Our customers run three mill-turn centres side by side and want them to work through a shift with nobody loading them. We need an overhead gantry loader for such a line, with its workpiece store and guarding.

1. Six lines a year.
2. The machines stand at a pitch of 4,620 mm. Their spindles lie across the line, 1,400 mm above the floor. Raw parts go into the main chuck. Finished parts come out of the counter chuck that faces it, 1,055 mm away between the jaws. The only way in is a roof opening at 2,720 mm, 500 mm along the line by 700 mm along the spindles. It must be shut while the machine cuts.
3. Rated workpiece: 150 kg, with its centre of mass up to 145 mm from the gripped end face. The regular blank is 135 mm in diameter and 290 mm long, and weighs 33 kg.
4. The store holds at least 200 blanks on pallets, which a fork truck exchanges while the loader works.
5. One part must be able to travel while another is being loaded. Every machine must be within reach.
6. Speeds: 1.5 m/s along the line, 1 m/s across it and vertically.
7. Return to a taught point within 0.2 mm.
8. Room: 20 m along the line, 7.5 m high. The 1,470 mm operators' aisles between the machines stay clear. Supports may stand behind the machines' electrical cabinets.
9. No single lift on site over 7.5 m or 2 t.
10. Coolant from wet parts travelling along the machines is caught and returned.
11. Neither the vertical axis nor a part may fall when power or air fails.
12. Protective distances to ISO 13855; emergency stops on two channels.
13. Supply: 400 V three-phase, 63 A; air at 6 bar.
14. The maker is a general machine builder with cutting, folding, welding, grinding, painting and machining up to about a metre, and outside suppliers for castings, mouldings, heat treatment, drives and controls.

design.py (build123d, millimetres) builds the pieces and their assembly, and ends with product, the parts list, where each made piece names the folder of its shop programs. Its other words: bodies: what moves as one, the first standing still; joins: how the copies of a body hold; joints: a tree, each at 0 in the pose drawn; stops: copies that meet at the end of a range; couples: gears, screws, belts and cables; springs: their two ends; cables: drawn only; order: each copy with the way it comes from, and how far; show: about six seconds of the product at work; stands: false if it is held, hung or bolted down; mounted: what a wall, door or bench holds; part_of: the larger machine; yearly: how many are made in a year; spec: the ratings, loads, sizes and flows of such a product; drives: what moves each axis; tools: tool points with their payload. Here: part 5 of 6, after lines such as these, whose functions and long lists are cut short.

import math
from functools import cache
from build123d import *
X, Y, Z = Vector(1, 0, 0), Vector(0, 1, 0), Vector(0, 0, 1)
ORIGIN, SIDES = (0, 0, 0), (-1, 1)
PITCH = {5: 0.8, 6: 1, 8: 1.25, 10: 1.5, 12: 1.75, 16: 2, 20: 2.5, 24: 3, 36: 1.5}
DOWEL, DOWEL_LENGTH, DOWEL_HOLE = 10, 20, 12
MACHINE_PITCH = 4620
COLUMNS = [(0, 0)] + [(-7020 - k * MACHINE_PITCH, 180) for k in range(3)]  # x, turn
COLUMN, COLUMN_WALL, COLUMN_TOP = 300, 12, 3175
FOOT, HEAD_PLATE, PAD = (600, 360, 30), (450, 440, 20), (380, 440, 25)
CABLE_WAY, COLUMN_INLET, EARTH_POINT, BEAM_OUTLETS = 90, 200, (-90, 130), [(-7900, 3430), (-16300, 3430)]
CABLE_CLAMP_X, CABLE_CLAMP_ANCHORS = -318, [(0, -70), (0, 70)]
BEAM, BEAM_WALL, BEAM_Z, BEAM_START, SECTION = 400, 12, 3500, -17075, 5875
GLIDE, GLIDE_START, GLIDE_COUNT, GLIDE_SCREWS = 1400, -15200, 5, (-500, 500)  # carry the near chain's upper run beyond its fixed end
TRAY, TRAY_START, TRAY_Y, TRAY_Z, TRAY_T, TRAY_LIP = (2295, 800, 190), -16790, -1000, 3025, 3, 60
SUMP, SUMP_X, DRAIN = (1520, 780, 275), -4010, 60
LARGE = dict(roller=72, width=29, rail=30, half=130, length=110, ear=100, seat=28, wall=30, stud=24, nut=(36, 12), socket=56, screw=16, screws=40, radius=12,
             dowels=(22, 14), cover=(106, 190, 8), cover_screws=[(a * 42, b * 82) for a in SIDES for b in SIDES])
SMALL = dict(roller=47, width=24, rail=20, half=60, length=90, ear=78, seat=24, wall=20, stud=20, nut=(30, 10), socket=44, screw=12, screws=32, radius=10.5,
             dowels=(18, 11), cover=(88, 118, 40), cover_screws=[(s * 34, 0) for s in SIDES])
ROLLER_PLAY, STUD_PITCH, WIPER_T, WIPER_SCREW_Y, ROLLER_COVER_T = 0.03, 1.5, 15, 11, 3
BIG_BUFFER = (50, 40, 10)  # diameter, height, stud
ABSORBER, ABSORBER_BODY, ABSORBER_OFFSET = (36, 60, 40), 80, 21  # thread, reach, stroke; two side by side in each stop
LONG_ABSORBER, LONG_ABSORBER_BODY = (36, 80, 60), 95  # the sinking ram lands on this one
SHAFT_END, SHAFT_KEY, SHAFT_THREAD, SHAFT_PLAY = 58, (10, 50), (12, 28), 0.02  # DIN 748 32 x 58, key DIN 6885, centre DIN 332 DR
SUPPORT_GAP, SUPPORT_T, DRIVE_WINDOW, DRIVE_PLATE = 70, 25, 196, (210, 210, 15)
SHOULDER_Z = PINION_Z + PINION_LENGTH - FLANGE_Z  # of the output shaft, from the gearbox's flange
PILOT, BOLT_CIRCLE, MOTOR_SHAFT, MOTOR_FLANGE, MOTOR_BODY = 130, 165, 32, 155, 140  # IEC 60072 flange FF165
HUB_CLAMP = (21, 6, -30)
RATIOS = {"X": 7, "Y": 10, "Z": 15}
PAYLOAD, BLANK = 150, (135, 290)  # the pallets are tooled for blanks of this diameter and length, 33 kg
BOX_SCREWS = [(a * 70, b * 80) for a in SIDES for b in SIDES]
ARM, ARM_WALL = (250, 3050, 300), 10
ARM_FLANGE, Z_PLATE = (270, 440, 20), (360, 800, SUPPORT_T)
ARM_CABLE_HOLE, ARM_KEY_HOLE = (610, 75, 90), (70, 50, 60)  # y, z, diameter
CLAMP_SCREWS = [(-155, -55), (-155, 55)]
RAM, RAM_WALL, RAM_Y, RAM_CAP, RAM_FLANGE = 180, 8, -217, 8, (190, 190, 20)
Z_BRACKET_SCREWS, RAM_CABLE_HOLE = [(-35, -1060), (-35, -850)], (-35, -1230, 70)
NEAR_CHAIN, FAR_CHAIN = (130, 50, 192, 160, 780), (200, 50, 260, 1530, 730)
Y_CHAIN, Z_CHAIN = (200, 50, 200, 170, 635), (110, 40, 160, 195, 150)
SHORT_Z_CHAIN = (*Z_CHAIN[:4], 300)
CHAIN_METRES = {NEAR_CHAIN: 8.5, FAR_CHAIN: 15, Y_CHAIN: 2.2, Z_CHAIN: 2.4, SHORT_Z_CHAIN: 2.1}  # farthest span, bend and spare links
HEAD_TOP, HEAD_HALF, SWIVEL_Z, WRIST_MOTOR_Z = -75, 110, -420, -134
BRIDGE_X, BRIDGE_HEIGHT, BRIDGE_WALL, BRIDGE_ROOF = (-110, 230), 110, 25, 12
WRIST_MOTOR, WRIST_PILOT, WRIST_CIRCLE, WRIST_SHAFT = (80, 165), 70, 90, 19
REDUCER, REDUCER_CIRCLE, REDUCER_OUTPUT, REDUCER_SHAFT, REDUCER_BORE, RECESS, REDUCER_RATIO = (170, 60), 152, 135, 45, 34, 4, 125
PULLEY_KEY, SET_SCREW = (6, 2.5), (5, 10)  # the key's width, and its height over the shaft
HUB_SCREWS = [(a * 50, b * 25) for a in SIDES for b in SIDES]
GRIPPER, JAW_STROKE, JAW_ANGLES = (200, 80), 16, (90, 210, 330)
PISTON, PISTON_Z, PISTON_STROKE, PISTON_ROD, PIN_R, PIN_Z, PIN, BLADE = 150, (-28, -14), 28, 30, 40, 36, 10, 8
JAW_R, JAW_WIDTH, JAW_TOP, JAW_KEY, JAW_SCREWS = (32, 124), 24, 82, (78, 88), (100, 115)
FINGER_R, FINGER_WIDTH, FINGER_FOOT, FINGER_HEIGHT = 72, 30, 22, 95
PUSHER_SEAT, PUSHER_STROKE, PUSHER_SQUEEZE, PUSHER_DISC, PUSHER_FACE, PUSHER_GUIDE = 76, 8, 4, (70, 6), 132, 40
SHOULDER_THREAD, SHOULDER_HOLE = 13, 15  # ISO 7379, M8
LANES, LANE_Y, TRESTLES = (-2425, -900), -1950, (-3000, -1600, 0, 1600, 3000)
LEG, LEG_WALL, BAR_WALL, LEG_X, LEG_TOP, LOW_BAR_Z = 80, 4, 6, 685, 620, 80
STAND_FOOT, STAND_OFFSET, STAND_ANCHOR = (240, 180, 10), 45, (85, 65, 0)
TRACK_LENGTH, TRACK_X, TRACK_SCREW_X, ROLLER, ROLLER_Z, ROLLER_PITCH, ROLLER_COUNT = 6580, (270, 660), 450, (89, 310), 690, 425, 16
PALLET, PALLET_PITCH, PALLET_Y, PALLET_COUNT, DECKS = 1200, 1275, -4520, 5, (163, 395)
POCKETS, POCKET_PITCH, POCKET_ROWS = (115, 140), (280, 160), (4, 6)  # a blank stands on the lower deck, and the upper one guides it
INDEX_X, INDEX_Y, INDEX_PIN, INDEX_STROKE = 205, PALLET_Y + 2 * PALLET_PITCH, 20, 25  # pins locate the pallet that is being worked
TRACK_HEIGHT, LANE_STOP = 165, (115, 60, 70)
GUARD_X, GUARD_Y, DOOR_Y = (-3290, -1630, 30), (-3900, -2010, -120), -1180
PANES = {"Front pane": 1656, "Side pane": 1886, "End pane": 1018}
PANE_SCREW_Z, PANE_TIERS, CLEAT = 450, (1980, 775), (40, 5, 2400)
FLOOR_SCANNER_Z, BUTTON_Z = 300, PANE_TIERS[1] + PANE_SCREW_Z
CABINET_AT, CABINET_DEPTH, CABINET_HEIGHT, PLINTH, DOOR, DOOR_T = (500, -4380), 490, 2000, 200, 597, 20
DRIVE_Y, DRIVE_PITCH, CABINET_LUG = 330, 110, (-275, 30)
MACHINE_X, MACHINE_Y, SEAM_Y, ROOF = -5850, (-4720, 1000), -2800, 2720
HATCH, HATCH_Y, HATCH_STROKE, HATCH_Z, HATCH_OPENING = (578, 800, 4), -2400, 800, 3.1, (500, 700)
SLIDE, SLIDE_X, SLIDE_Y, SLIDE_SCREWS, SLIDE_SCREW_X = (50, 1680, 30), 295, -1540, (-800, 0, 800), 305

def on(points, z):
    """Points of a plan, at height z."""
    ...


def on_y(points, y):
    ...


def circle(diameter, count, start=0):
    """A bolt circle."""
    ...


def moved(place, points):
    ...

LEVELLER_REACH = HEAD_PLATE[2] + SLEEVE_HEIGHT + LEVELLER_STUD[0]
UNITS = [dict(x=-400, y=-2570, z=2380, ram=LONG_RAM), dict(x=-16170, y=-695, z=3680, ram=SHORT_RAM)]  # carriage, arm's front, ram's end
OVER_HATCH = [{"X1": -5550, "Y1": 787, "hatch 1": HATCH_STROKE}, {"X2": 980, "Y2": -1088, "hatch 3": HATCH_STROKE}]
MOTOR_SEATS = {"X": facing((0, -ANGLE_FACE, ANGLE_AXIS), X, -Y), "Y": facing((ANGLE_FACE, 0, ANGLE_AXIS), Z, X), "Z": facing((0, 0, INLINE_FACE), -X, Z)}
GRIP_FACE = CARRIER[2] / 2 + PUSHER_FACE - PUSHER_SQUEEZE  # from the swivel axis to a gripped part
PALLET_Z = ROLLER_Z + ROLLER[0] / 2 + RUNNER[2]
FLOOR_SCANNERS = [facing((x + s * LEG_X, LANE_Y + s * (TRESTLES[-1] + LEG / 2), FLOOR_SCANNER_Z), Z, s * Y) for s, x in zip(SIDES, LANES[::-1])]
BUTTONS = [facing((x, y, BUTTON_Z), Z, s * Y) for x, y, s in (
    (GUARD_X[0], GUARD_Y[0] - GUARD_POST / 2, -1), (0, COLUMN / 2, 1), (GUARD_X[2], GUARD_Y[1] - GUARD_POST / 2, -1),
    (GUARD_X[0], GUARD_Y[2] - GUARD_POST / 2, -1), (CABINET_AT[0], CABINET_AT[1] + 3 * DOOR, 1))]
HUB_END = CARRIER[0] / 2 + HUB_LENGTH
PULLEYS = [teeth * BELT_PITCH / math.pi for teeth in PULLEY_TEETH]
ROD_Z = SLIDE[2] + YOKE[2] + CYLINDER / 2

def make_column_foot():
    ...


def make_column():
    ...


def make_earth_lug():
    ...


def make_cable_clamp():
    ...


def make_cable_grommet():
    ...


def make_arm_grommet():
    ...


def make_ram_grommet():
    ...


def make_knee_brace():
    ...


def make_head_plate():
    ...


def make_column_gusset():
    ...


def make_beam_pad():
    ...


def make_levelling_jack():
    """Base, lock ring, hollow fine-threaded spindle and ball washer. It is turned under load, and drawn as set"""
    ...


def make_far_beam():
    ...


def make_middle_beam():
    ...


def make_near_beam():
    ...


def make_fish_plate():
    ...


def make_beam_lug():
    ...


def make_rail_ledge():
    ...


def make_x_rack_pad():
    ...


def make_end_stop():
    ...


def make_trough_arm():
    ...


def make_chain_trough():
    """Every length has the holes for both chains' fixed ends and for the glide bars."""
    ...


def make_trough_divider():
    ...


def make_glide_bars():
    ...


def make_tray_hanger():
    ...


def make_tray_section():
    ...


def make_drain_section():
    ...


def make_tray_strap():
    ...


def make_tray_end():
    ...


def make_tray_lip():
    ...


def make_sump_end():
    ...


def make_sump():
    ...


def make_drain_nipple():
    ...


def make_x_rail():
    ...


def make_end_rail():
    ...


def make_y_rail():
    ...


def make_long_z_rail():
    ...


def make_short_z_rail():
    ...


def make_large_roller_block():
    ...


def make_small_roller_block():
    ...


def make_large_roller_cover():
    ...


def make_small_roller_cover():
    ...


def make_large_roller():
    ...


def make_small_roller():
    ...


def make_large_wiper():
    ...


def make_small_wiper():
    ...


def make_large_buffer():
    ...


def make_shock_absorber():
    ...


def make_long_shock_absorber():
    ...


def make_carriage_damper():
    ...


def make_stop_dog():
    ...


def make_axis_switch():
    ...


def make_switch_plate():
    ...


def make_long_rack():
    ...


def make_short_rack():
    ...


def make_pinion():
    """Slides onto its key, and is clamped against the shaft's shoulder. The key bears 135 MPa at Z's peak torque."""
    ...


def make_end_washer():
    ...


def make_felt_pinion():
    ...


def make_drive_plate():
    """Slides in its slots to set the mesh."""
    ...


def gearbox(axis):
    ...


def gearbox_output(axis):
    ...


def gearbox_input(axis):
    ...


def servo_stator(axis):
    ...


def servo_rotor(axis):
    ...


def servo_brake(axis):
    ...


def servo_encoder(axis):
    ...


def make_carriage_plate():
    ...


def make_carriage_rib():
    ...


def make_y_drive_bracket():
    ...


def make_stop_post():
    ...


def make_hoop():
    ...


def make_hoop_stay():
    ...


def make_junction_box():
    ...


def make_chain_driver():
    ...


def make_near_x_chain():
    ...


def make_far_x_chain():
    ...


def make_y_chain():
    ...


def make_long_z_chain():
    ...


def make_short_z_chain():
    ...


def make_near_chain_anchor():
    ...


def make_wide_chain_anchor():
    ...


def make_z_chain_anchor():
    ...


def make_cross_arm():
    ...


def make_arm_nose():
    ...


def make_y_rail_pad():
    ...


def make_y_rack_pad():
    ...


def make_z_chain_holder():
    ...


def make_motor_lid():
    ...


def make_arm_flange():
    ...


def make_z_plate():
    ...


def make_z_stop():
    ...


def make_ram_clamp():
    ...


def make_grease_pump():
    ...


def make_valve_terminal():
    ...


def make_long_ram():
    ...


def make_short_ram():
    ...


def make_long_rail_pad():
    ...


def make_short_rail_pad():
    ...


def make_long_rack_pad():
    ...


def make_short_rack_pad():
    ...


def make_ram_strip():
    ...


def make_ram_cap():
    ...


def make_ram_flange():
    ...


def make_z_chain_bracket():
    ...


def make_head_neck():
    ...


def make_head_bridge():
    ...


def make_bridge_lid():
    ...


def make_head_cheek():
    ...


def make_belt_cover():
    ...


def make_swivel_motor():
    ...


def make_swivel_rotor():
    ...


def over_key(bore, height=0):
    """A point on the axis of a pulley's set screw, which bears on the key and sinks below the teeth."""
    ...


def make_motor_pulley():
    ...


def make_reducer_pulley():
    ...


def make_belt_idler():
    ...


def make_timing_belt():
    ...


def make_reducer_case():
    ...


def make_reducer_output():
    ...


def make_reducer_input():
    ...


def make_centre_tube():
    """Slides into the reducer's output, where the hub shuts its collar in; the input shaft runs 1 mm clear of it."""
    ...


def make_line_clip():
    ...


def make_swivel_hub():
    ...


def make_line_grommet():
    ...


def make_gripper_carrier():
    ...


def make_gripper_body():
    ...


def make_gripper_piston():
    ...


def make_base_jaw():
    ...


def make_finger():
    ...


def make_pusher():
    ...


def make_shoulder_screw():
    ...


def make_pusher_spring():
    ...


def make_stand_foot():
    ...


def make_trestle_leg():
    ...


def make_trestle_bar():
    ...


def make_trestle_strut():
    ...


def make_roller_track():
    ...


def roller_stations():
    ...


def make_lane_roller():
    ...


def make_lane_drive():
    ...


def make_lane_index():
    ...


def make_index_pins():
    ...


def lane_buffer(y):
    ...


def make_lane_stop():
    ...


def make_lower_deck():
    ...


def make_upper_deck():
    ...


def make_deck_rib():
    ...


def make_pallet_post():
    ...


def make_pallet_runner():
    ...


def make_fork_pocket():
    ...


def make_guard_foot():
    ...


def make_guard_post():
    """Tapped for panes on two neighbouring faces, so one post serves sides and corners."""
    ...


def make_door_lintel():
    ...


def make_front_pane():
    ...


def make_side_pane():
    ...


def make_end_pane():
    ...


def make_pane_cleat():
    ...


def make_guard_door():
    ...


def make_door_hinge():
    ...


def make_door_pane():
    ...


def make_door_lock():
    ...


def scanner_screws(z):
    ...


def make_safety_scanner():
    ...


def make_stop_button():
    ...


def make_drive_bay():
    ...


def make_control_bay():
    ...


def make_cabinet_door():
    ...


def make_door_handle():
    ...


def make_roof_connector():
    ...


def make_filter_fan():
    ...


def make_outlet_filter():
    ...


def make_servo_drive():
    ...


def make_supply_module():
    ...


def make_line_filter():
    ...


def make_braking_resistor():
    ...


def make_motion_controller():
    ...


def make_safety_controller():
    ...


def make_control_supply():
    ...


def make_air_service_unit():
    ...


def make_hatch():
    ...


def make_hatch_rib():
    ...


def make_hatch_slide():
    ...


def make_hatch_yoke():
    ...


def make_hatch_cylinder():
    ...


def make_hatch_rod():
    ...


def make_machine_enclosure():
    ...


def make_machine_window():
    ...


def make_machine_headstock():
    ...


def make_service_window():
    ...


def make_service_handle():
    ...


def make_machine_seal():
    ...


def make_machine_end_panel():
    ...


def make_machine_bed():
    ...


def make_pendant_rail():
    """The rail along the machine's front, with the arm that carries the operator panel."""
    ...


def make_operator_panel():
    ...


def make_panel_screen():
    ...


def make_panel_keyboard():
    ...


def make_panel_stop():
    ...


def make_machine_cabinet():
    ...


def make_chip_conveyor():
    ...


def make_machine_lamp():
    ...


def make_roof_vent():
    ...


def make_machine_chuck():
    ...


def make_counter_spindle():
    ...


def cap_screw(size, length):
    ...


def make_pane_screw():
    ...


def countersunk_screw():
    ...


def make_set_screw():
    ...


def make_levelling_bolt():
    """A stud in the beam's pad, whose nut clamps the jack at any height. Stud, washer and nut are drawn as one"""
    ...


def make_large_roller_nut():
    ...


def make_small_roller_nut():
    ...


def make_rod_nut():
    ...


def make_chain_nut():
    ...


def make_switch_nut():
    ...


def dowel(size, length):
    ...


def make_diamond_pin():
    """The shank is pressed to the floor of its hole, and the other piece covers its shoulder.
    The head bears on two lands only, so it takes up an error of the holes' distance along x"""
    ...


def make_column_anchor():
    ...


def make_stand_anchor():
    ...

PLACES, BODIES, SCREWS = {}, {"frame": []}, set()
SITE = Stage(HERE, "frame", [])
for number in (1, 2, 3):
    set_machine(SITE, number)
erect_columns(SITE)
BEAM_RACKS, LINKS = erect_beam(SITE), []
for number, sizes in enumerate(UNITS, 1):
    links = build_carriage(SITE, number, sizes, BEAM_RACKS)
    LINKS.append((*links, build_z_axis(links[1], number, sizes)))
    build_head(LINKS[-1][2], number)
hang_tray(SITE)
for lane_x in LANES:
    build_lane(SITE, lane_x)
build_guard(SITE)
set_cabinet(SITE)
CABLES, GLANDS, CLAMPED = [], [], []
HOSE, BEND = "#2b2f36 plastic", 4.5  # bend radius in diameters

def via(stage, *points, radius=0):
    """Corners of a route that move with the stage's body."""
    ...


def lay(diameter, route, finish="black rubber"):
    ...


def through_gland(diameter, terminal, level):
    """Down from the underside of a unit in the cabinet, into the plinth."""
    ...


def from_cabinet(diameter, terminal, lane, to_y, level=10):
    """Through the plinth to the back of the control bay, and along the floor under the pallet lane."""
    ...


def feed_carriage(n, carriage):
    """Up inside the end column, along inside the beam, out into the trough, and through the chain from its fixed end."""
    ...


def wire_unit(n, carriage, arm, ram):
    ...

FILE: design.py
def wire_cell():
    for k, x in enumerate(LANES):
        y, end = LANE_Y + roller_stations()[-1], x + TRACK_X[1] - 480
        lay(10, from_cabinet(10, (0, 120 + 80 * k, 1310), 14 - k, y - 20 * k) + via(SITE, (end - 80, y - 20 * k, 10), (end - 80, y, LEG_TOP - 170), (end, y, LEG_TOP - 170)))
    lay(25, through_gland(25, (-130, 270, 550), 0))  # mains and works air come from a duct in the floor
    lay(13, through_gland(13, (-160, 1352, 500), 0), HOSE)
    lug_x, (lug_y, lug_z) = -COLUMN / 2 - 5, EARTH_POINT
    lay(8, from_cabinet(8, (-130, 110, 550), -1, lug_y, 22) + via(SITE, (-350, lug_y, 40), (lug_x, lug_y, 40), (lug_x, lug_y, lug_z - 34)), "#9bb52a plastic")
    lock_x, lock_y = GUARD_X[2] + 65, GUARD_Y[1] + 16
    lay(6, through_gland(6, (-150, 1585, 1195), 28) + via(SITE, (lock_x, CABINET_AT[1] + 1585, 28), (lock_x, lock_y, 28), (lock_x, lock_y, sum(PANE_TIERS) / 2 - 120)))
    x, z = GUARD_X[1] - 50, PANE_TIERS[1] + PANE_SCREW_Z - 40
    for k, y in enumerate(GUARD_Y[::2]):
        route = through_gland(6, (-150, 1395 + 15 * k, 1195), 36)
        lay(6, route + via(SITE, (x, route[-1][1].Y, 36), (x, y + 75, 36), (x, y + 75, z)))
    plugs = [moved(place, [(-75, -40, 40)])[0] for place in FLOOR_SCANNERS] + [moved(place, [(0, 15, 35)])[0] for place in BUTTONS]
    for k, (x, y, z) in enumerate(plugs):
        lay(6, from_cabinet(6, (-125, 1390 + 30 * k, 1195), 16 + k, y, 33) + via(SITE, (x, y, 33), (x, y, z)))
    lay(8, through_gland(8, (-175, 1420, 1195), 100) + through_gland(8, (-175, DRIVE_Y + 7 * DRIVE_PITCH, 1310), 100)[::-1])
    for k, x in enumerate(LANES):
        y, z = INDEX_Y - 150 - 20 * k, LEG_TOP + 25
        lay(8, from_cabinet(8, (-185, 1275 + 25 * k, 500), 23 + k, y, 22) + via(SITE, (x, y, 22), (x, y, z), (x, INDEX_Y - 35, z)), HOSE)
    # Fieldbus and safety circuit run from machine to machine inside columns and beam, clear of the aisles
    links, rise, high, entry = {}, COLUMNS[1][0] - MACHINE_X, BEAM_Z - 100, COLUMN_INLET + 30
    for y, terminal, lane in ((-18, (-40, 1530, 1475), 4), (18, (-175, 1560, 1195), -2)):
        CLAMPED.append((y, entry, 8))
        links[y] = from_cabinet(8, terminal, lane, y, 28) + via(SITE, (CABLE_CLAMP_X - 70, y, entry)) + via(SITE, (-30, y, entry), (-30, y, high), radius=59)
    for k in range(3):
        machine, rear = SITE.at(Pos(MACHINE_X - k * MACHINE_PITCH, 0, 0)), SLIDE_Y + HATCH_STROKE + 80
        for y, route in links.items():
            lay(8, route + via(machine, (rise + 12, y, high), (rise + 12, y, COLUMN_INLET + 10), (-30, y, COLUMN_INLET + 10)))
            links[y] = via(machine, (-30, y, COLUMN_INLET - 10), (rise - 12, y, COLUMN_INLET - 10), (rise - 12, y, high))
        for x, finish in ((-12, HOSE), (12, "black rubber")):
            lay(6, via(machine, (x, rear, ROOF + ROD_Z), (x, rear + 100, ROOF + ROD_Z), (80 + x, 100, 2825), (80 + x, 200, 2825)), finish)
    y = TRAY_Y + SUMP[1] / 4
    lay(26, via(SITE, (SUMP_X, y, TRAY_Z - SUMP[2] - 45), (SUMP_X, y, 2560), (MACHINE_X + 1020, 1100, 2400), (MACHINE_X + 1020, 1100, 400)), "clear")  # to the coolant tank


for number, links in enumerate(LINKS, 1):
    feed_carriage(number, links[0])
    wire_unit(number, *links)
wire_cell()

# Parts list. Sawn and laser-cut edges are broken 0.3 by hand before painting; they are drawn square
S355, S235, DC01, ALU = "structural steel S355", "mild steel S235", "steel DC01", "aluminium 6061-T6"
PAINT, LIGHT, WHITE, BLUE, GREY, BLACK = "#3d4552 paint", "#a9adb6 paint", "#f0f1f6 paint", "#0a5a94 paint", "#444b59 paint", "#1a1a1d plastic"


def made(material, finish, *names, **more):
    return {name: {"folder": name.lower().replace(" ", "_"), "material": material, "finish": finish, **more} for name in names}


def bought(name, finish, kg, material="steel", **more):
    return {"bought": name, "finish": finish, "material": material, "grams": round(1000 * kg), **more}


def threads(points, along, size, depth, male=False, pitch=None):
    return [{"male": male, "d": size, "pitch": pitch or PITCH[size], "from": list(Vector(p)), "to": list(Vector(p) + along * depth)} for p in points]


def drive_parts(axis, kilowatts, brake, kg):
    seat, style = MOTOR_SEATS[axis], "two-stage in-line" if axis == "Z" else "right-angle"
    gears = f"{style} planetary gearbox size 140, {RATIOS[axis]}:1, taper-roller output bearings, lip seals, clamping input hub"
    servo = f"servo motor 400 V {kilowatts} kW 3000 rpm (5000 at most), {brake} N m spring-applied 24 V brake, safety-rated multiturn absolute encoder"
    tapped = threads(on(circle(BOLT_CIRCLE, 4, 45), 0), Z, 10, 20) + threads(moved(seat, circle(BOLT_CIRCLE, 4, 45)), -Plane(seat).z_dir, 10, 18)
    return {f"{axis} gearbox": bought(gears, LIGHT, 16, threads=tapped),
            f"{axis} gearbox output": bought(gears, "steel", 4.5, threads=threads([(0, 0, SHOULDER_Z - SHAFT_END)], Z, *SHAFT_THREAD)),
            f"{axis} gearbox input": bought(gears, "steel", 1.5, threads=threads([(HUB_CLAMP[0], -1, HUB_CLAMP[2])], -Y, 6, 18)),
            f"{axis} servo stator": bought(servo, "black paint", kg),
            f"{axis} servo rotor": bought(servo, "steel", kg / 2), f"{axis} servo brake": bought(servo, "black paint", 1.8),
            f"{axis} servo encoder": bought(servo, "aluminium", 0.4, "aluminium")}


def roller_part(size, kg):
    name = f"stud track roller NUKRE {size['roller']}, sealed, with eccentric collar"
    return bought(name, "steel", kg, threads=threads([(0, 0, size["wall"] - 2)], Z, size["stud"], size["nut"][1] + 9, True, STUD_PITCH))


def pulley_part(name, diameter, bore, kg):
    start = over_key(bore, 0.3)
    return bought(f"timing pulley {name}, bored H7, with keyway and a thread for a set screw", "aluminium", kg, "aluminium",
                  threads=threads([start], X, SET_SCREW[0], round(diameter / 2 - start[0], 1)))


def buffer_part(size, kg):
    return bought(f"polyurethane buffer {size[0]} x {size[1]} on a steel stud M{size[2]}", "#e8e8ea plastic", kg, threads=threads([ORIGIN], -Z, size[2], 1.5 * size[2], True))


def chain_part(chain, kg):
    return bought(f"closed energy chain {chain[0]} x {chain[1]}, {CHAIN_METRES[chain]} m long, with dividers and end bracket", BLACK, kg, "PA6-GF30")


def anchor_part(chain, kg):
    return bought(f"fixed-end bracket with strain relief, for an energy chain {chain[0]} x {chain[1]}", BLACK, kg, "PA6-GF30")


def machine_parts(finish, masses, material="steel", **more):
    return {name: bought("mill-turn centre with main and counter spindle", finish, kg, material, **more) for name, kg in masses.items()}


RACK_SET = "helical rack and pinion set, module 3, 29 x 29, 20 teeth, hardened and ground"
SWIVEL_SERVO = "servo motor 400 V 1 kW 3000 rpm, 5 N m spring-applied 24 V brake, safety-rated multiturn absolute encoder"
CYCLOIDAL = f"hollow-shaft cycloidal reducer size 170, {REDUCER_RATIO}:1, crossed-roller output bearing, sealed"
THREE_JAW = "pneumatic three-jaw gripper size 200: air cylinder 150 x 28, 6 bar, wedge drive, grip-keeping springs, check valve and jaw switches"
CYLINDER_NAME = f"pneumatic cylinder 40 x {HATCH_STROKE}, foot mounted, with valve and end switches"
LANE_NAME = ("twin-track accumulating pallet roller lane, 89 mm rollers, 5/8 inch chain, gear motor 400 V 0.55 kW, five clutched zones with pallet switches, "
             "end stops, index pins on an air cylinder 40 x 25, wired")
DOOR_NAME = "guard door with hinges, two-channel lock and emergency stop"
CABINET_NAME = "control cabinet 1200 + 600 x 2000 x 500, wired, 400 V 63 A, with main switch, fuses and filter fan"
PIECES = {
    **made(S355, PAINT, "Column foot", "Column", "Knee brace", "Head plate", "Column gusset", "Beam pad", "Far beam", "Middle beam", "Near beam", "Fish plate",
           "Beam lug", "Rail ledge", "End stop", "Tray hanger", "Carriage plate", "Carriage rib", "Y drive bracket", "Cross arm", "Arm nose", "Arm flange",
           "Long ram", "Short ram", "Ram cap", "Ram flange", "Ram strip", "X rack pad", "Y rail pad", "Y rack pad", "Long rail pad", "Short rail pad",
           "Long rack pad", "Short rack pad"),
    **made(S355, LIGHT, "Light carriage plate", folder="carriage_plate"),
    **made(S355, LIGHT, "Light carriage rib", folder="carriage_rib"),
    **made(S355, "zinc steel", "Stop dog", "Drive plate", "Switch plate"),
    **made("alloy steel 42CrMo4", "zinc steel", "End washer"),  # quenched and tempered bar, 30 HRC
    **made(S235, PAINT, "Trough arm", "Chain trough", "Motor lid", "Tray section", "Drain section", "Tray end", "Tray lip", "Sump", "Sump end", "Drain nipple",
           "Hoop", "Hoop stay", "Chain driver", "Z chain bracket", "Stand foot", "Trestle leg", "Trestle bar", "Trestle strut", "Guard foot", "Guard post", "Door lintel", "Pane cleat",
           "Trough divider", "Tray strap", "Z chain holder", "Large roller cover"),
    **made(S235, LIGHT, "Light roller cover", folder="large_roller_cover"),
    **made(S235, LIGHT, "Small roller cover"),
    **made(S235, "#9c9daa paint", "Lower deck", "Upper deck", "Deck rib", "Pallet post", "Fork pocket", "Pallet runner"),
    **made(S235, "#d5d7de paint", "Hatch", "Hatch rib", "Hatch yoke"),
    **made("aluminium 7075-T6", "aluminium", "Large roller block", "Small roller block", "Z stop"),
    **made(ALU, "aluminium", "Stop post", "Z plate", "Head neck", "Head bridge", "Head cheek", "Swivel hub", "Centre tube", "Gripper carrier", "Bridge lid"),
    **made(ALU, LIGHT, "Belt cover"),
    **made(ALU, "black paint", "Black belt cover", folder="belt_cover"),
    **made("case-hardening steel 16MnCr5", "steel", "Finger"),
    **made("brass C360", "brass", "Pusher"),
    **made("spring steel", "steel", "Pusher spring"),
    **made("PC", "clear", *PANES),
    "X rail": bought("flat guide rail 70 x 30 x 2875, hardened and ground", "blackened steel", 46),
    "End rail": bought("flat guide rail 70 x 30 x 1625, hardened and ground", "blackened steel", 26),
    "Y rail": bought("flat guide rail 95 x 30 x 2940, hardened and ground", "blackened steel", 65),
    "Long Z rail": bought("flat guide rail 65 x 20 x 2950, hardened and ground", "blackened steel", 30),
    "Short Z rail": bought("flat guide rail 65 x 20 x 2680, hardened and ground", "blackened steel", 27),
    "Long rack": bought(RACK_SET, "blackened steel", 11.6),
    "Short rack": bought(RACK_SET, "blackened steel", 2.9),
    "Pinion": bought(RACK_SET, "steel", 0.9),
    "Felt pinion": bought("felt lubricating pinion, module 3, 16 teeth, on its axle M10", "#d9d2bd plastic", 0.2, threads=threads([(0, 0, SUPPORT_GAP)], Z, 10, 18, True)),
    "Large roller": roller_part(LARGE, 1.05),
    "Small roller": roller_part(SMALL, 0.4),
    "Large wiper": bought("rail wiper with oil felt, for a 30 mm rail", "aluminium", 0.12, "aluminium"),
    "Small wiper": bought("rail wiper with oil felt, for a 20 mm rail", "aluminium", 0.1, "aluminium"),
    "Large buffer": buffer_part(BIG_BUFFER, 0.12),
    "Carriage damper": bought("hydraulic safety shock absorber 45, stroke 75, 3500 J, in its foot mount", "blackened steel", 3.6),
    "Shock absorber": bought("hydraulic safety shock absorber M36 x 1.5, stroke 40, 800 J", "steel", 0.65, threads=threads([ORIGIN], -Z, ABSORBER[0], ABSORBER_BODY, True)),
    "Long shock absorber": bought("hydraulic safety shock absorber M36 x 1.5, stroke 60, 1200 J", "steel", 0.8,
                                  threads=threads([ORIGIN], -Z, LONG_ABSORBER[0], LONG_ABSORBER_BODY, True)),
    "Levelling jack": bought("levelling element for an M20 bolt, height 70 to 90, 120 kN, with lock ring and ball washer", "blackened steel", 1.5),
    **drive_parts("X", 3, 10, 8), **drive_parts("Y", 2, 8, 6), **drive_parts("Z", 6.5, 24, 16),
    "Axis switch": bought("inductive switch M12 x 1, 24 V, 6 mm range, with plug", "steel", 0.04, threads=threads([(0, 0, -4)], -Z, 12, 51, True, 1)),
    **{name: bought(f"rubber cable grommet for a {hole} mm hole in a {wall} mm wall", "black rubber", 0.03, "rubber EPDM") for name, hole, wall in (
        ("Cable grommet", CABLE_WAY, COLUMN_WALL), ("Arm grommet", ARM_CABLE_HOLE[2], ARM_WALL), ("Ram grommet", RAM_CABLE_HOLE[2], RAM_WALL))},
    "Line grommet": bought("slit three-way push-in grommet for a 25 mm bore", "black rubber", 0.007, "rubber NBR"),  # drawn as squeezed
    "Line clip": bought("stand-off cable clip for a 23 mm bundle", BLACK, 0.01, "PA6"),
    "Cable clamp": bought("stacking cable clamp for fourteen lines, on a floor stand", BLACK, 1, "PA6-GF30"),
    "Earth lug": bought("tubular cable lug 16 mm2, 8.4 mm eye", "copper", 0.012, "copper"),
    "Junction box": bought("junction box IP65 with terminals and 24 V fieldbus inputs", "#d5d7de paint", 3.5, "aluminium", threads=threads(on(BOX_SCREWS, 0), Z, 6, 12)),
    "Near X chain": chain_part(NEAR_CHAIN, 4),
    "Far X chain": chain_part(FAR_CHAIN, 34),
    "Y chain": chain_part(Y_CHAIN, 5),
    "Long Z chain": chain_part(Z_CHAIN, 4),
    "Short Z chain": chain_part(SHORT_Z_CHAIN, 3),
    "Near chain anchor": bought("fixed-end bracket and lying links of the energy chain 130 x 50", BLACK, 18, "PA6-GF30"),
    "Wide chain anchor": anchor_part(Y_CHAIN, 0.2),
    "Z chain anchor": anchor_part(Z_CHAIN, 0.12),
    "Glide bars": bought("pair of glide bars 1400 long for an energy chain 130 x 50, with threaded inserts", BLACK, 2.8, "HDPE",
                         threads=threads([(x, 0, 0) for x in GLIDE_SCREWS], Z, 8, 16)),
    "Ram clamp": bought("spring-applied rail brake, 10 kN, released by air", "aluminium", 6, threads=threads(on_y(CLAMP_SCREWS, -ARM_FLANGE[2] - SUPPORT_T), -Y, 12, 28)),
    "Grease pump": bought("cartridge grease pump 24 V 10 W", "#d5d7de plastic", 2.5, "PA6-GF30"),
    "Valve terminal": bought("valve terminal 24 V 15 W with fieldbus inputs and outputs", LIGHT, 2, "aluminium"),
    "Swivel motor": bought(SWIVEL_SERVO, "black paint", 2.8),
    "Swivel rotor": bought(SWIVEL_SERVO, "steel", 1),
    "Motor pulley": pulley_part("32-5M-15, flanged", PULLEYS[0], WRIST_SHAFT, 0.1),
    "Reducer pulley": pulley_part("48-5M-15", PULLEYS[1], REDUCER_SHAFT, 0.18),
    "Timing belt": bought("timing belt 775-5M-15", "black rubber", 0.05, "rubber CR"),
    "Belt idler": bought("tension roller 32 x 20 on a 4 mm eccentric", "steel", 0.11),
    "Reducer case": bought(CYCLOIDAL, "steel", 6.5, threads=threads(on(circle(REDUCER_CIRCLE, 6), BRIDGE_X[1] + RECESS), -Z, 8, 20)),
    "Reducer output": bought(CYCLOIDAL, "steel", 3.8, threads=threads(on(HUB_SCREWS, HUB_END), Z, 10, 22)),
    "Reducer input": bought(CYCLOIDAL, "steel", 0.8),
    "Gripper body": bought(THREE_JAW, "aluminium", 5.8, "aluminium", threads=threads([(0, 0, PUSHER_SEAT)], -Z, 8, SHOULDER_HOLE)),
    "Gripper piston": bought(THREE_JAW, "steel", 2.3),
    "Base jaw": bought(THREE_JAW, "steel", 0.95, threads=threads([(x, 0, JAW_TOP) for x in JAW_SCREWS], -Z, 8, 18)),
    "Shoulder screw": bought(f"shoulder screw ISO 7379 10 x {PUSHER_GUIDE}, M8", "blackened steel", 0.04, threads=threads([ORIGIN], -Z, 8, SHOULDER_THREAD, True)),
    "Hatch slide": bought("aluminium slide profile 50 x 30 with polyethylene liner", "aluminium", 6, "aluminium"),
    "Hatch cylinder": bought(CYLINDER_NAME, "aluminium", 3.2, "aluminium"),
    "Hatch rod": bought(CYLINDER_NAME, "chrome", 1.5, threads=threads([(0, HATCH_Y + HATCH[2] - SLIDE_Y, 0)], -Y, 12, 22, True)),
    "Roller track": bought(LANE_NAME, PAINT, 130),
    "Lane roller": bought(LANE_NAME, "zinc steel", 3.5),
    "Lane drive": bought(LANE_NAME, LIGHT, 45),
    "Lane index": bought(LANE_NAME, PAINT, 12),
    "Index pins": bought(LANE_NAME, "steel", 2.7),
    "Lane stop": bought(LANE_NAME, PAINT, 3.7, threads=threads([lane_buffer(-LANE_STOP[1] / 2)], Y, BIG_BUFFER[2], LANE_STOP[1])),
    "Stop button": bought("emergency stop button in its box, two channels, 24 V", "#c0281e plastic", 0.2, "PC"),
    "Safety scanner": bought("safety laser scanner 24 V 4 W, 4 m field, with bracket", BLACK, 0.7, "aluminium"),
    "Door hinge": bought(DOOR_NAME, PAINT, 5),
    "Guard door": bought(DOOR_NAME, "aluminium", 7, "aluminium"),
    "Door pane": bought(DOOR_NAME, "clear", 9, "PC"),
    "Door lock": bought(DOOR_NAME, "#c0281e plastic", 0.8, "PA6-GF30"),
    "Drive bay": bought(CABINET_NAME, GREY, 130),
    "Control bay": bought(CABINET_NAME, GREY, 80, threads=threads([(x, DOOR, BUTTON_Z) for x, *_ in scanner_screws(0)], -Y, 5, 10)),
    "Cabinet door": bought(CABINET_NAME, GREY, 20),
    "Door handle": bought(CABINET_NAME, WHITE, 0.2),
    **{name: bought(CABINET_NAME, LIGHT, kg) for name, kg in (("Servo drive", 6), ("Supply module", 15), ("Line filter", 9), ("Braking resistor", 6),
                                                              ("Motion controller", 4), ("Safety controller", 1), ("Control supply", 2), ("Air service unit", 2),
                                                              ("Filter fan", 3.5), ("Outlet filter", 0.8), ("Roof connector", 0.15))},
    **machine_parts(WHITE, {"Machine enclosure": 3000}, threads=threads([(s * SLIDE_SCREW_X, SLIDE_Y + y, ROOF) for s in SIDES for y in SLIDE_SCREWS], -Z, 8, 24)),
    **machine_parts(WHITE, {"Machine headstock": 4000, "Operator panel": 60}),
    **machine_parts(BLUE, {"Machine end panel": 40, "Pendant rail": 120}),
    **machine_parts(GREY, {"Machine bed": 9000, "Machine cabinet": 2000, "Chip conveyor": 900, "Roof vent": 5, "Panel screen": 3}),
    **machine_parts("#25272c plastic", {"Machine window": 26, "Service window": 7, "Service handle": 0.6, "Panel keyboard": 0.6}, "PC"),
    **machine_parts("#25272c paint", {"Machine seal": 100}),
    **machine_parts("#e01b24 plastic", {"Machine lamp": 1, "Panel stop": 0.04}, "PC"),
    **machine_parts("steel", {"Machine chuck": 150, "Counter spindle": 800}),
    "Column anchor": bought("bonded floor anchor M24 with nut and washer", "zinc steel", 0.37, hosted=True, threads=threads([(0, 0, FOOT[2])], -Z, 24, FOOT[2], True)),
    "Stand anchor": bought("bonded floor anchor M12 with nut and washer", "zinc steel", 0.045, hosted=True, threads=threads([(0, 0, STAND_FOOT[2])], -Z, 12, STAND_FOOT[2], True)),
    "Levelling bolt": bought("stud bolt M20 x 140, class 10.9, with hexagon nut and washer 50 x 6", "zinc steel", 0.5, threads=threads([ORIGIN], -Z, 20, LEVELLER_REACH, True)),
    "Large roller nut": {"bought": "ISO4035 M24x1.5"},
    "Small roller nut": {"bought": "ISO4035 M20x1.5"},
    "Switch nut": {"bought": "ISO4035 M12x1"},
    "Rod nut": {"bought": "ISO7040 M12"},
    "Chain nut": {"bought": "ISO7040 M8"},
    "Tray nut": {"bought": "ISO7040 M8"},
    "Pane screw": bought("socket screw M5 x 16 with captive washer 15 x 1", "zinc steel", 0.005, threads=threads([ORIGIN], -Z, 5, 15, True)),
    "Splice screw": {"bought": "ISO10642 M12x30"},
    "Pinion screw": {"bought": "ISO10642 M12x30"},  # set with medium thread locker
    "Set screw": {"bought": "ISO4026 M5x10"},  # set with medium thread locker
    "Tool dowel": {"bought": "ISO2338 10x20"},
    "Diamond pin": bought("diamond locating pin, shank 12 u6 x 12, head 9.96 x 10, hardened and ground", "steel", 0.014),
    **{f"Screw M{size}x{length}": {"bought": f"ISO4762 M{size}x{length}"} for size, length in sorted(SCREWS)},  # class 12.9, set with medium thread locker
}

# The head carries one long part at a time: A loads the main chuck, then B empties the counter spindle. Only an empty gripper passes
# under the bridge, so the controller keeps the swivel within 0 to 180 with a part in A, and within -90 to 0 with one in B.
PICK_Y = INDEX_Y - 1.5 * POCKET_PITCH[1] - RAM_Y - UNITS[0]["y"]

PICK_Z = PALLET_Z + DECKS[0] + BLANK[1] + GRIP_FACE - SWIVEL_Z - UNITS[0]["z"]
GRIPPED = (FINGER_R - BLANK[0] / 2) * PISTON_STROKE / JAW_STROKE
SHOW = [
    {"move": {"X1": -430, "Y1": PICK_Y, "swivel 1": 90, "Z2": 90, "hatch 3": HATCH_STROKE}, "seconds": 2},
    {"move": {"Z1": PICK_Z, "X2": 980, "Y2": OVER_HATCH[1]["Y2"]}, "seconds": 1.1},
    {"move": {"grip 1A": GRIPPED, "Z2": -1860}, "seconds": 2},
    {"move": {"Z1": 0, "Y2": -896}, "seconds": 0.7},
    {"move": {"Z1": 300, "grip 2B": GRIPPED}, "seconds": 0.3},
    {"move": {"Z1": 1390, "swivel 1": 0, "Y2": OVER_HATCH[1]["Y2"]}, "seconds": 1.1},
    {"move": {"Y1": 1880, "swivel 2": -90}, "seconds": 1.4},
    {"move": {"X1": -5550, "Z2": 90}, "seconds": 3.5},
]

if __name__ == "__main__":
    assembly = Compound(children=[
        *[place * make_column_foot() for place in PLACES["Column foot"]],  # Column foot
        *[place * make_column() for place in PLACES["Column"]],  # Column
        *[place * make_knee_brace() for place in PLACES["Knee brace"]],  # Knee brace
        *[place * make_head_plate() for place in PLACES["Head plate"]],  # Head plate
        *[place * make_column_gusset() for place in PLACES["Column gusset"]],  # Column gusset
        *[place * make_beam_pad() for place in PLACES["Beam pad"]],  # Beam pad
        *[place * make_far_beam() for place in PLACES["Far beam"]],  # Far beam
        *[place * make_middle_beam() for place in PLACES["Middle beam"]],  # Middle beam
        *[place * make_near_beam() for place in PLACES["Near beam"]],  # Near beam
        *[place * make_fish_plate() for place in PLACES["Fish plate"]],  # Fish plate
        *[place * make_beam_lug() for place in PLACES["Beam lug"]],  # Beam lug
        *[place * make_rail_ledge() for place in PLACES["Rail ledge"]],  # Rail ledge
        *[place * make_x_rack_pad() for place in PLACES["X rack pad"]],  # X rack pad
        *[place * make_end_stop() for place in PLACES["End stop"]],  # End stop
        *[place * make_tray_hanger() for place in PLACES["Tray hanger"]],  # Tray hanger
        *[place * make_carriage_plate() for place in PLACES["Carriage plate"]],  # Carriage plate
        *[place * make_carriage_rib() for place in PLACES["Carriage rib"]],  # Carriage rib
        *[place * make_y_drive_bracket() for place in PLACES["Y drive bracket"]],  # Y drive bracket
        *[place * make_cross_arm() for place in PLACES["Cross arm"]],  # Cross arm
        *[place * make_arm_nose() for place in PLACES["Arm nose"]],  # Arm nose
        *[place * make_arm_flange() for place in PLACES["Arm flange"]],  # Arm flange
        *[place * make_y_rail_pad() for place in PLACES["Y rail pad"]],  # Y rail pad
        *[place * make_y_rack_pad() for place in PLACES["Y rack pad"]],  # Y rack pad
        *[place * make_long_ram() for place in PLACES["Long ram"]],  # Long ram
        *[place * make_short_ram() for place in PLACES["Short ram"]],  # Short ram
        *[place * make_ram_cap() for place in PLACES["Ram cap"]],  # Ram cap
        *[place * make_ram_flange() for place in PLACES["Ram flange"]],  # Ram flange
        *[place * make_ram_strip() for place in PLACES["Ram strip"]],  # Ram strip
        *[place * make_long_rail_pad() for place in PLACES["Long rail pad"]],  # Long rail pad
        *[place * make_short_rail_pad() for place in PLACES["Short rail pad"]],  # Short rail pad
        *[place * make_long_rack_pad() for place in PLACES["Long rack pad"]],  # Long rack pad
        *[place * make_short_rack_pad() for place in PLACES["Short rack pad"]],  # Short rack pad
        *[place * make_carriage_plate() for place in PLACES["Light carriage plate"]],  # Light carriage plate
        *[place * make_carriage_rib() for place in PLACES["Light carriage rib"]],  # Light carriage rib
        *[place * make_stop_dog() for place in PLACES["Stop dog"]],  # Stop dog
        *[place * make_stop_post() for place in PLACES["Stop post"]],  # Stop post
        *[place * make_drive_plate() for place in PLACES["Drive plate"]],  # Drive plate
        *[place * make_end_washer() for place in PLACES["End washer"]],  # End washer
        *[place * make_switch_plate() for place in PLACES["Switch plate"]],  # Switch plate
        *[place * make_trough_arm() for place in PLACES["Trough arm"]],  # Trough arm
        *[place * make_chain_trough() for place in PLACES["Chain trough"]],  # Chain trough
        *[place * make_trough_divider() for place in PLACES["Trough divider"]],  # Trough divider
        *[place * make_motor_lid() for place in PLACES["Motor lid"]],  # Motor lid
        *[place * make_tray_section() for place in PLACES["Tray section"]],  # Tray section
        *[place * make_drain_section() for place in PLACES["Drain section"]],  # Drain section
        *[place * make_tray_end() for place in PLACES["Tray end"]],  # Tray end
        *[place * make_tray_lip() for place in PLACES["Tray lip"]],  # Tray lip
        *[place * make_tray_strap() for place in PLACES["Tray strap"]],  # Tray strap
        *[place * make_sump() for place in PLACES["Sump"]],  # Sump
        *[place * make_sump_end() for place in PLACES["Sump end"]],  # Sump end
        *[place * make_drain_nipple() for place in PLACES["Drain nipple"]],  # Drain nipple
        *[place * make_hoop() for place in PLACES["Hoop"]],  # Hoop
        *[place * make_hoop_stay() for place in PLACES["Hoop stay"]],  # Hoop stay
        *[place * make_chain_driver() for place in PLACES["Chain driver"]],  # Chain driver
        *[place * make_z_chain_bracket() for place in PLACES["Z chain bracket"]],  # Z chain bracket
        *[place * make_z_chain_holder() for place in PLACES["Z chain holder"]],  # Z chain holder
        *[place * make_stand_foot() for place in PLACES["Stand foot"]],  # Stand foot
        *[place * make_trestle_leg() for place in PLACES["Trestle leg"]],  # Trestle leg
        *[place * make_trestle_bar() for place in PLACES["Trestle bar"]],  # Trestle bar
        *[place * make_trestle_strut() for place in PLACES["Trestle strut"]],  # Trestle strut
        *[place * make_guard_foot() for place in PLACES["Guard foot"]],  # Guard foot
        *[place * make_guard_post() for place in PLACES["Guard post"]],  # Guard post
        *[place * make_door_lintel() for place in PLACES["Door lintel"]],  # Door lintel
        *[place * make_pane_cleat() for place in PLACES["Pane cleat"]],  # Pane cleat
        *[place * make_lower_deck() for place in PLACES["Lower deck"]],  # Lower deck
        *[place * make_upper_deck() for place in PLACES["Upper deck"]],  # Upper deck
        *[place * make_deck_rib() for place in PLACES["Deck rib"]],  # Deck rib
        *[place * make_pallet_post() for place in PLACES["Pallet post"]],  # Pallet post
        *[place * make_fork_pocket() for place in PLACES["Fork pocket"]],  # Fork pocket
        *[place * make_pallet_runner() for place in PLACES["Pallet runner"]],  # Pallet runner
        *[place * make_hatch() for place in PLACES["Hatch"]],  # Hatch
        *[place * make_hatch_rib() for place in PLACES["Hatch rib"]],  # Hatch rib
        *[place * make_hatch_yoke() for place in PLACES["Hatch yoke"]],  # Hatch yoke
        *[place * make_large_roller_block() for place in PLACES["Large roller block"]],  # Large roller block
        *[place * make_small_roller_block() for place in PLACES["Small roller block"]],  # Small roller block
        *[place * make_large_roller_cover() for place in PLACES["Large roller cover"]],  # Large roller cover
        *[place * make_large_roller_cover() for place in PLACES["Light roller cover"]],  # Light roller cover
        *[place * make_small_roller_cover() for place in PLACES["Small roller cover"]],  # Small roller cover
        *[place * make_z_stop() for place in PLACES["Z stop"]],  # Z stop
        *[place * make_z_plate() for place in PLACES["Z plate"]],  # Z plate
        *[place * make_head_neck() for place in PLACES["Head neck"]],  # Head neck
        *[place * make_head_bridge() for place in PLACES["Head bridge"]],  # Head bridge
        *[place * make_head_cheek() for place in PLACES["Head cheek"]],  # Head cheek
        *[place * make_swivel_hub() for place in PLACES["Swivel hub"]],  # Swivel hub
        *[place * make_centre_tube() for place in PLACES["Centre tube"]],  # Centre tube
        *[place * make_gripper_carrier() for place in PLACES["Gripper carrier"]],  # Gripper carrier
        *[place * make_bridge_lid() for place in PLACES["Bridge lid"]],  # Bridge lid
        *[place * make_belt_cover() for place in PLACES["Belt cover"]],  # Belt cover
        *[place * make_belt_cover() for place in PLACES["Black belt cover"]],  # Black belt cover
        *[place * make_finger() for place in PLACES["Finger"]],  # Finger
        *[place * make_pusher() for place in PLACES["Pusher"]],  # Pusher
        *[place * make_pusher_spring() for place in PLACES["Pusher spring"]],  # Pusher spring
        *[place * make_front_pane() for place in PLACES["Front pane"]],  # Front pane
        *[place * make_side_pane() for place in PLACES["Side pane"]],  # Side pane
        *[place * make_end_pane() for place in PLACES["End pane"]],  # End pane
        *[place * make_x_rail() for place in PLACES["X rail"]],  # X rail
        *[place * make_end_rail() for place in PLACES["End rail"]],  # End rail
        *[place * make_y_rail() for place in PLACES["Y rail"]],  # Y rail
        *[place * make_long_z_rail() for place in PLACES["Long Z rail"]],  # Long Z rail
        *[place * make_short_z_rail() for place in PLACES["Short Z rail"]],  # Short Z rail
        *[place * make_long_rack() for place in PLACES["Long rack"]],  # Long rack
        *[place * make_short_rack() for place in PLACES["Short rack"]],  # Short rack
        *[place * make_pinion() for place in PLACES["Pinion"]],  # Pinion
        *[place * make_felt_pinion() for place in PLACES["Felt pinion"]],  # Felt pinion
        *[place * make_large_roller() for place in PLACES["Large roller"]],  # Large roller
        *[place * make_small_roller() for place in PLACES["Small roller"]],  # Small roller
        *[place * make_large_wiper() for place in PLACES["Large wiper"]],  # Large wiper
        *[place * make_small_wiper() for place in PLACES["Small wiper"]],  # Small wiper
        *[place * make_large_buffer() for place in PLACES["Large buffer"]],  # Large buffer
        *[place * make_carriage_damper() for place in PLACES["Carriage damper"]],  # Carriage damper
        *[place * make_shock_absorber() for place in PLACES["Shock absorber"]],  # Shock absorber
        *[place * make_long_shock_absorber() for place in PLACES["Long shock absorber"]],  # Long shock absorber
        *[place * make_levelling_jack() for place in PLACES["Levelling jack"]],  # Levelling jack
        *[place * gearbox("X") for place in PLACES["X gearbox"]],  # X gearbox
        *[place * gearbox_output("X") for place in PLACES["X gearbox output"]],  # X gearbox output
        *[place * gearbox_input("X") for place in PLACES["X gearbox input"]],  # X gearbox input
        *[place * servo_stator("X") for place in PLACES["X servo stator"]],  # X servo stator
        *[place * servo_rotor("X") for place in PLACES["X servo rotor"]],  # X servo rotor
        *[place * servo_brake("X") for place in PLACES["X servo brake"]],  # X servo brake
        *[place * servo_encoder("X") for place in PLACES["X servo encoder"]],  # X servo encoder
        *[place * gearbox("Y") for place in PLACES["Y gearbox"]],  # Y gearbox
        *[place * gearbox_output("Y") for place in PLACES["Y gearbox output"]],  # Y gearbox output
        *[place * gearbox_input("Y") for place in PLACES["Y gearbox input"]],  # Y gearbox input
        *[place * servo_stator("Y") for place in PLACES["Y servo stator"]],  # Y servo stator
        *[place * servo_rotor("Y") for place in PLACES["Y servo rotor"]],  # Y servo rotor
        *[place * servo_brake("Y") for place in PLACES["Y servo brake"]],  # Y servo brake
        *[place * servo_encoder("Y") for place in PLACES["Y servo encoder"]],  # Y servo encoder
        *[place * gearbox("Z") for place in PLACES["Z gearbox"]],  # Z gearbox
        *[place * gearbox_output("Z") for place in PLACES["Z gearbox output"]],  # Z gearbox output
        *[place * gearbox_input("Z") for place in PLACES["Z gearbox input"]],  # Z gearbox input
        *[place * servo_stator("Z") for place in PLACES["Z servo stator"]],  # Z servo stator
        *[place * servo_rotor("Z") for place in PLACES["Z servo rotor"]],  # Z servo rotor
        *[place * servo_brake("Z") for place in PLACES["Z servo brake"]],  # Z servo brake
        *[place * servo_encoder("Z") for place in PLACES["Z servo encoder"]],  # Z servo encoder
        *[place * make_axis_switch() for place in PLACES["Axis switch"]],  # Axis switch
        *[place * make_cable_grommet() for place in PLACES["Cable grommet"]],  # Cable grommet
        *[place * make_arm_grommet() for place in PLACES["Arm grommet"]],  # Arm grommet
        *[place * make_ram_grommet() for place in PLACES["Ram grommet"]],  # Ram grommet
        *[place * make_line_grommet() for place in PLACES["Line grommet"]],  # Line grommet
        *[place * make_line_clip() for place in PLACES["Line clip"]],  # Line clip
        *[place * make_cable_clamp() for place in PLACES["Cable clamp"]],  # Cable clamp
        *[place * make_earth_lug() for place in PLACES["Earth lug"]],  # Earth lug
        *[place * make_junction_box() for place in PLACES["Junction box"]],  # Junction box
        *[place * make_near_x_chain() for place in PLACES["Near X chain"]],  # Near X chain
        *[place * make_far_x_chain() for place in PLACES["Far X chain"]],  # Far X chain
        *[place * make_y_chain() for place in PLACES["Y chain"]],  # Y chain
        *[place * make_long_z_chain() for place in PLACES["Long Z chain"]],  # Long Z chain
        *[place * make_short_z_chain() for place in PLACES["Short Z chain"]],  # Short Z chain
        *[place * make_near_chain_anchor() for place in PLACES["Near chain anchor"]],  # Near chain anchor
        *[place * make_wide_chain_anchor() for place in PLACES["Wide chain anchor"]],  # Wide chain anchor
        *[place * make_z_chain_anchor() for place in PLACES["Z chain anchor"]],  # Z chain anchor
        *[place * make_glide_bars() for place in PLACES["Glide bars"]],  # Glide bars
        *[place * make_ram_clamp() for place in PLACES["Ram clamp"]],  # Ram clamp
        *[place * make_grease_pump() for place in PLACES["Grease pump"]],  # Grease pump
        *[place * make_valve_terminal() for place in PLACES["Valve terminal"]],  # Valve terminal
        *[place * make_swivel_motor() for place in PLACES["Swivel motor"]],  # Swivel motor
        *[place * make_swivel_rotor() for place in PLACES["Swivel rotor"]],  # Swivel rotor
        *[place * make_motor_pulley() for place in PLACES["Motor pulley"]],  # Motor pulley
        *[place * make_reducer_pulley() for place in PLACES["Reducer pulley"]],  # Reducer pulley
        *[place * make_timing_belt() for place in PLACES["Timing belt"]],  # Timing belt
        *[place * make_belt_idler() for place in PLACES["Belt idler"]],  # Belt idler
        *[place * make_reducer_case() for place in PLACES["Reducer case"]],  # Reducer case
        *[place * make_reducer_output() for place in PLACES["Reducer output"]],  # Reducer output
        *[place * make_reducer_input() for place in PLACES["Reducer input"]],  # Reducer input
        *[place * make_gripper_body() for place in PLACES["Gripper body"]],  # Gripper body
        *[place * make_gripper_piston() for place in PLACES["Gripper piston"]],  # Gripper piston
        *[place * make_base_jaw() for place in PLACES["Base jaw"]],  # Base jaw
        *[place * make_shoulder_screw() for place in PLACES["Shoulder screw"]],  # Shoulder screw
        *[place * make_hatch_slide() for place in PLACES["Hatch slide"]],  # Hatch slide
        *[place * make_hatch_cylinder() for place in PLACES["Hatch cylinder"]],  # Hatch cylinder
        *[place * make_hatch_rod() for place in PLACES["Hatch rod"]],  # Hatch rod
        *[place * make_roller_track() for place in PLACES["Roller track"]],  # Roller track
        *[place * make_lane_roller() for place in PLACES["Lane roller"]],  # Lane roller
        *[place * make_lane_drive() for place in PLACES["Lane drive"]],  # Lane drive
        *[place * make_lane_index() for place in PLACES["Lane index"]],  # Lane index
        *[place * make_index_pins() for place in PLACES["Index pins"]],  # Index pins
        *[place * make_lane_stop() for place in PLACES["Lane stop"]],  # Lane stop
        *[place * make_safety_scanner() for place in PLACES["Safety scanner"]],  # Safety scanner
        *[place * make_stop_button() for place in PLACES["Stop button"]],  # Stop button
        *[place * make_door_hinge() for place in PLACES["Door hinge"]],  # Door hinge
        *[place * make_guard_door() for place in PLACES["Guard door"]],  # Guard door
        *[place * make_door_pane() for place in PLACES["Door pane"]],  # Door pane
        *[place * make_door_lock() for place in PLACES["Door lock"]],  # Door lock
        *[place * make_drive_bay() for place in PLACES["Drive bay"]],  # Drive bay
        *[place * make_control_bay() for place in PLACES["Control bay"]],  # Control bay
        *[place * make_cabinet_door() for place in PLACES["Cabinet door"]],  # Cabinet door
        *[place * make_door_handle() for place in PLACES["Door handle"]],  # Door handle
        *[place * make_roof_connector() for place in PLACES["Roof connector"]],  # Roof connector
        *[place * make_filter_fan() for place in PLACES["Filter fan"]],  # Filter fan
        *[place * make_outlet_filter() for place in PLACES["Outlet filter"]],  # Outlet filter
        *[place * make_servo_drive() for place in PLACES["Servo drive"]],  # Servo drive
        *[place * make_supply_module() for place in PLACES["Supply module"]],  # Supply module
        *[place * make_line_filter() for place in PLACES["Line filter"]],  # Line filter
        *[place * make_braking_resistor() for place in PLACES["Braking resistor"]],  # Braking resistor
        *[place * make_motion_controller() for place in PLACES["Motion controller"]],  # Motion controller
        *[place * make_safety_controller() for place in PLACES["Safety controller"]],  # Safety controller
        *[place * make_control_supply() for place in PLACES["Control supply"]],  # Control supply
        *[place * make_air_service_unit() for place in PLACES["Air service unit"]],  # Air service unit
        *[place * make_machine_enclosure() for place in PLACES["Machine enclosure"]],  # Machine enclosure
        *[place * make_machine_headstock() for place in PLACES["Machine headstock"]],  # Machine headstock
        *[place * make_operator_panel() for place in PLACES["Operator panel"]],  # Operator panel
        *[place * make_machine_end_panel() for place in PLACES["Machine end panel"]],  # Machine end panel
        *[place * make_pendant_rail() for place in PLACES["Pendant rail"]],  # Pendant rail
        *[place * make_machine_bed() for place in PLACES["Machine bed"]],  # Machine bed
        *[place * make_machine_cabinet() for place in PLACES["Machine cabinet"]],  # Machine cabinet
        *[place * make_chip_conveyor() for place in PLACES["Chip conveyor"]],  # Chip conveyor
        *[place * make_roof_vent() for place in PLACES["Roof vent"]],  # Roof vent
        *[place * make_panel_screen() for place in PLACES["Panel screen"]],  # Panel screen
        *[place * make_machine_window() for place in PLACES["Machine window"]],  # Machine window
        *[place * make_service_window() for place in PLACES["Service window"]],  # Service window
        *[place * make_service_handle() for place in PLACES["Service handle"]],  # Service handle
        *[place * make_panel_keyboard() for place in PLACES["Panel keyboard"]],  # Panel keyboard
        *[place * make_panel_stop() for place in PLACES["Panel stop"]],  # Panel stop
        *[place * make_machine_seal() for place in PLACES["Machine seal"]],  # Machine seal
        *[place * make_machine_lamp() for place in PLACES["Machine lamp"]],  # Machine lamp
        *[place * make_machine_chuck() for place in PLACES["Machine chuck"]],  # Machine chuck
        *[place * make_counter_spindle() for place in PLACES["Counter spindle"]],  # Counter spindle
        *[place * make_column_anchor() for place in PLACES["Column anchor"]],  # Column anchor
        *[place * make_stand_anchor() for place in PLACES["Stand anchor"]],  # Stand anchor
        *[place * make_levelling_bolt() for place in PLACES["Levelling bolt"]],  # Levelling bolt
        *[place * make_large_roller_nut() for place in PLACES["Large roller nut"]],  # Large roller nut
        *[place * make_small_roller_nut() for place in PLACES["Small roller nut"]],  # Small roller nut
        *[place * make_switch_nut() for place in PLACES["Switch nut"]],  # Switch nut
        *[place * make_rod_nut() for place in PLACES["Rod nut"]],  # Rod nut
        *[place * make_chain_nut() for place in PLACES["Chain nut"]],  # Chain nut
        *[place * make_chain_nut() for place in PLACES["Tray nut"]],  # Tray nut
        *[place * make_pane_screw() for place in PLACES["Pane screw"]],  # Pane screw
        *[place * countersunk_screw() for place in PLACES["Splice screw"]],  # Splice screw
        *[place * countersunk_screw() for place in PLACES["Pinion screw"]],  # Pinion screw
        *[place * make_set_screw() for place in PLACES["Set screw"]],  # Set screw
        *[place * make_diamond_pin() for place in PLACES["Diamond pin"]],  # Diamond pin
        *[place * dowel(DOWEL, DOWEL_LENGTH) for place in PLACES["Tool dowel"]],  # Tool dowel
        *[place * cap_screw(5, 12) for place in PLACES["Screw M5x12"]],  # Screw M5x12
        *[place * cap_screw(5, 30) for place in PLACES["Screw M5x30"]],  # Screw M5x30
        *[place * cap_screw(6, 12) for place in PLACES["Screw M6x12"]],  # Screw M6x12
        *[place * cap_screw(6, 16) for place in PLACES["Screw M6x16"]],  # Screw M6x16
        *[place * cap_screw(6, 20) for place in PLACES["Screw M6x20"]],  # Screw M6x20
        *[place * cap_screw(6, 25) for place in PLACES["Screw M6x25"]],  # Screw M6x25
        *[place * cap_screw(6, 30) for place in PLACES["Screw M6x30"]],  # Screw M6x30
        *[place * cap_screw(6, 35) for place in PLACES["Screw M6x35"]],  # Screw M6x35
        *[place * cap_screw(8, 12) for place in PLACES["Screw M8x12"]],  # Screw M8x12
        *[place * cap_screw(8, 16) for place in PLACES["Screw M8x16"]],  # Screw M8x16
        *[place * cap_screw(8, 20) for place in PLACES["Screw M8x20"]],  # Screw M8x20
        *[place * cap_screw(8, 25) for place in PLACES["Screw M8x25"]],  # Screw M8x25
        *[place * cap_screw(8, 30) for place in PLACES["Screw M8x30"]],  # Screw M8x30
        *[place * cap_screw(8, 35) for place in PLACES["Screw M8x35"]],  # Screw M8x35
        *[place * cap_screw(8, 50) for place in PLACES["Screw M8x50"]],  # Screw M8x50
        *[place * cap_screw(8, 90) for place in PLACES["Screw M8x90"]],  # Screw M8x90
        *[place * cap_screw(10, 30) for place in PLACES["Screw M10x30"]],  # Screw M10x30
        *[place * cap_screw(10, 60) for place in PLACES["Screw M10x60"]],  # Screw M10x60
        *[place * cap_screw(10, 80) for place in PLACES["Screw M10x80"]],  # Screw M10x80
        *[place * cap_screw(12, 20) for place in PLACES["Screw M12x20"]],  # Screw M12x20
        *[place * cap_screw(12, 30) for place in PLACES["Screw M12x30"]],  # Screw M12x30
        *[place * cap_screw(12, 35) for place in PLACES["Screw M12x35"]],  # Screw M12x35
        *[place * cap_screw(12, 45) for place in PLACES["Screw M12x45"]],  # Screw M12x45
        *[place * cap_screw(12, 65) for place in PLACES["Screw M12x65"]],  # Screw M12x65
        *[place * cap_screw(16, 45) for place in PLACES["Screw M16x45"]],  # Screw M16x45
        *[place * cap_screw(16, 50) for place in PLACES["Screw M16x50"]],  # Screw M16x50
        *[place * cap_screw(16, 75) for place in PLACES["Screw M16x75"]],  # Screw M16x75
    ])
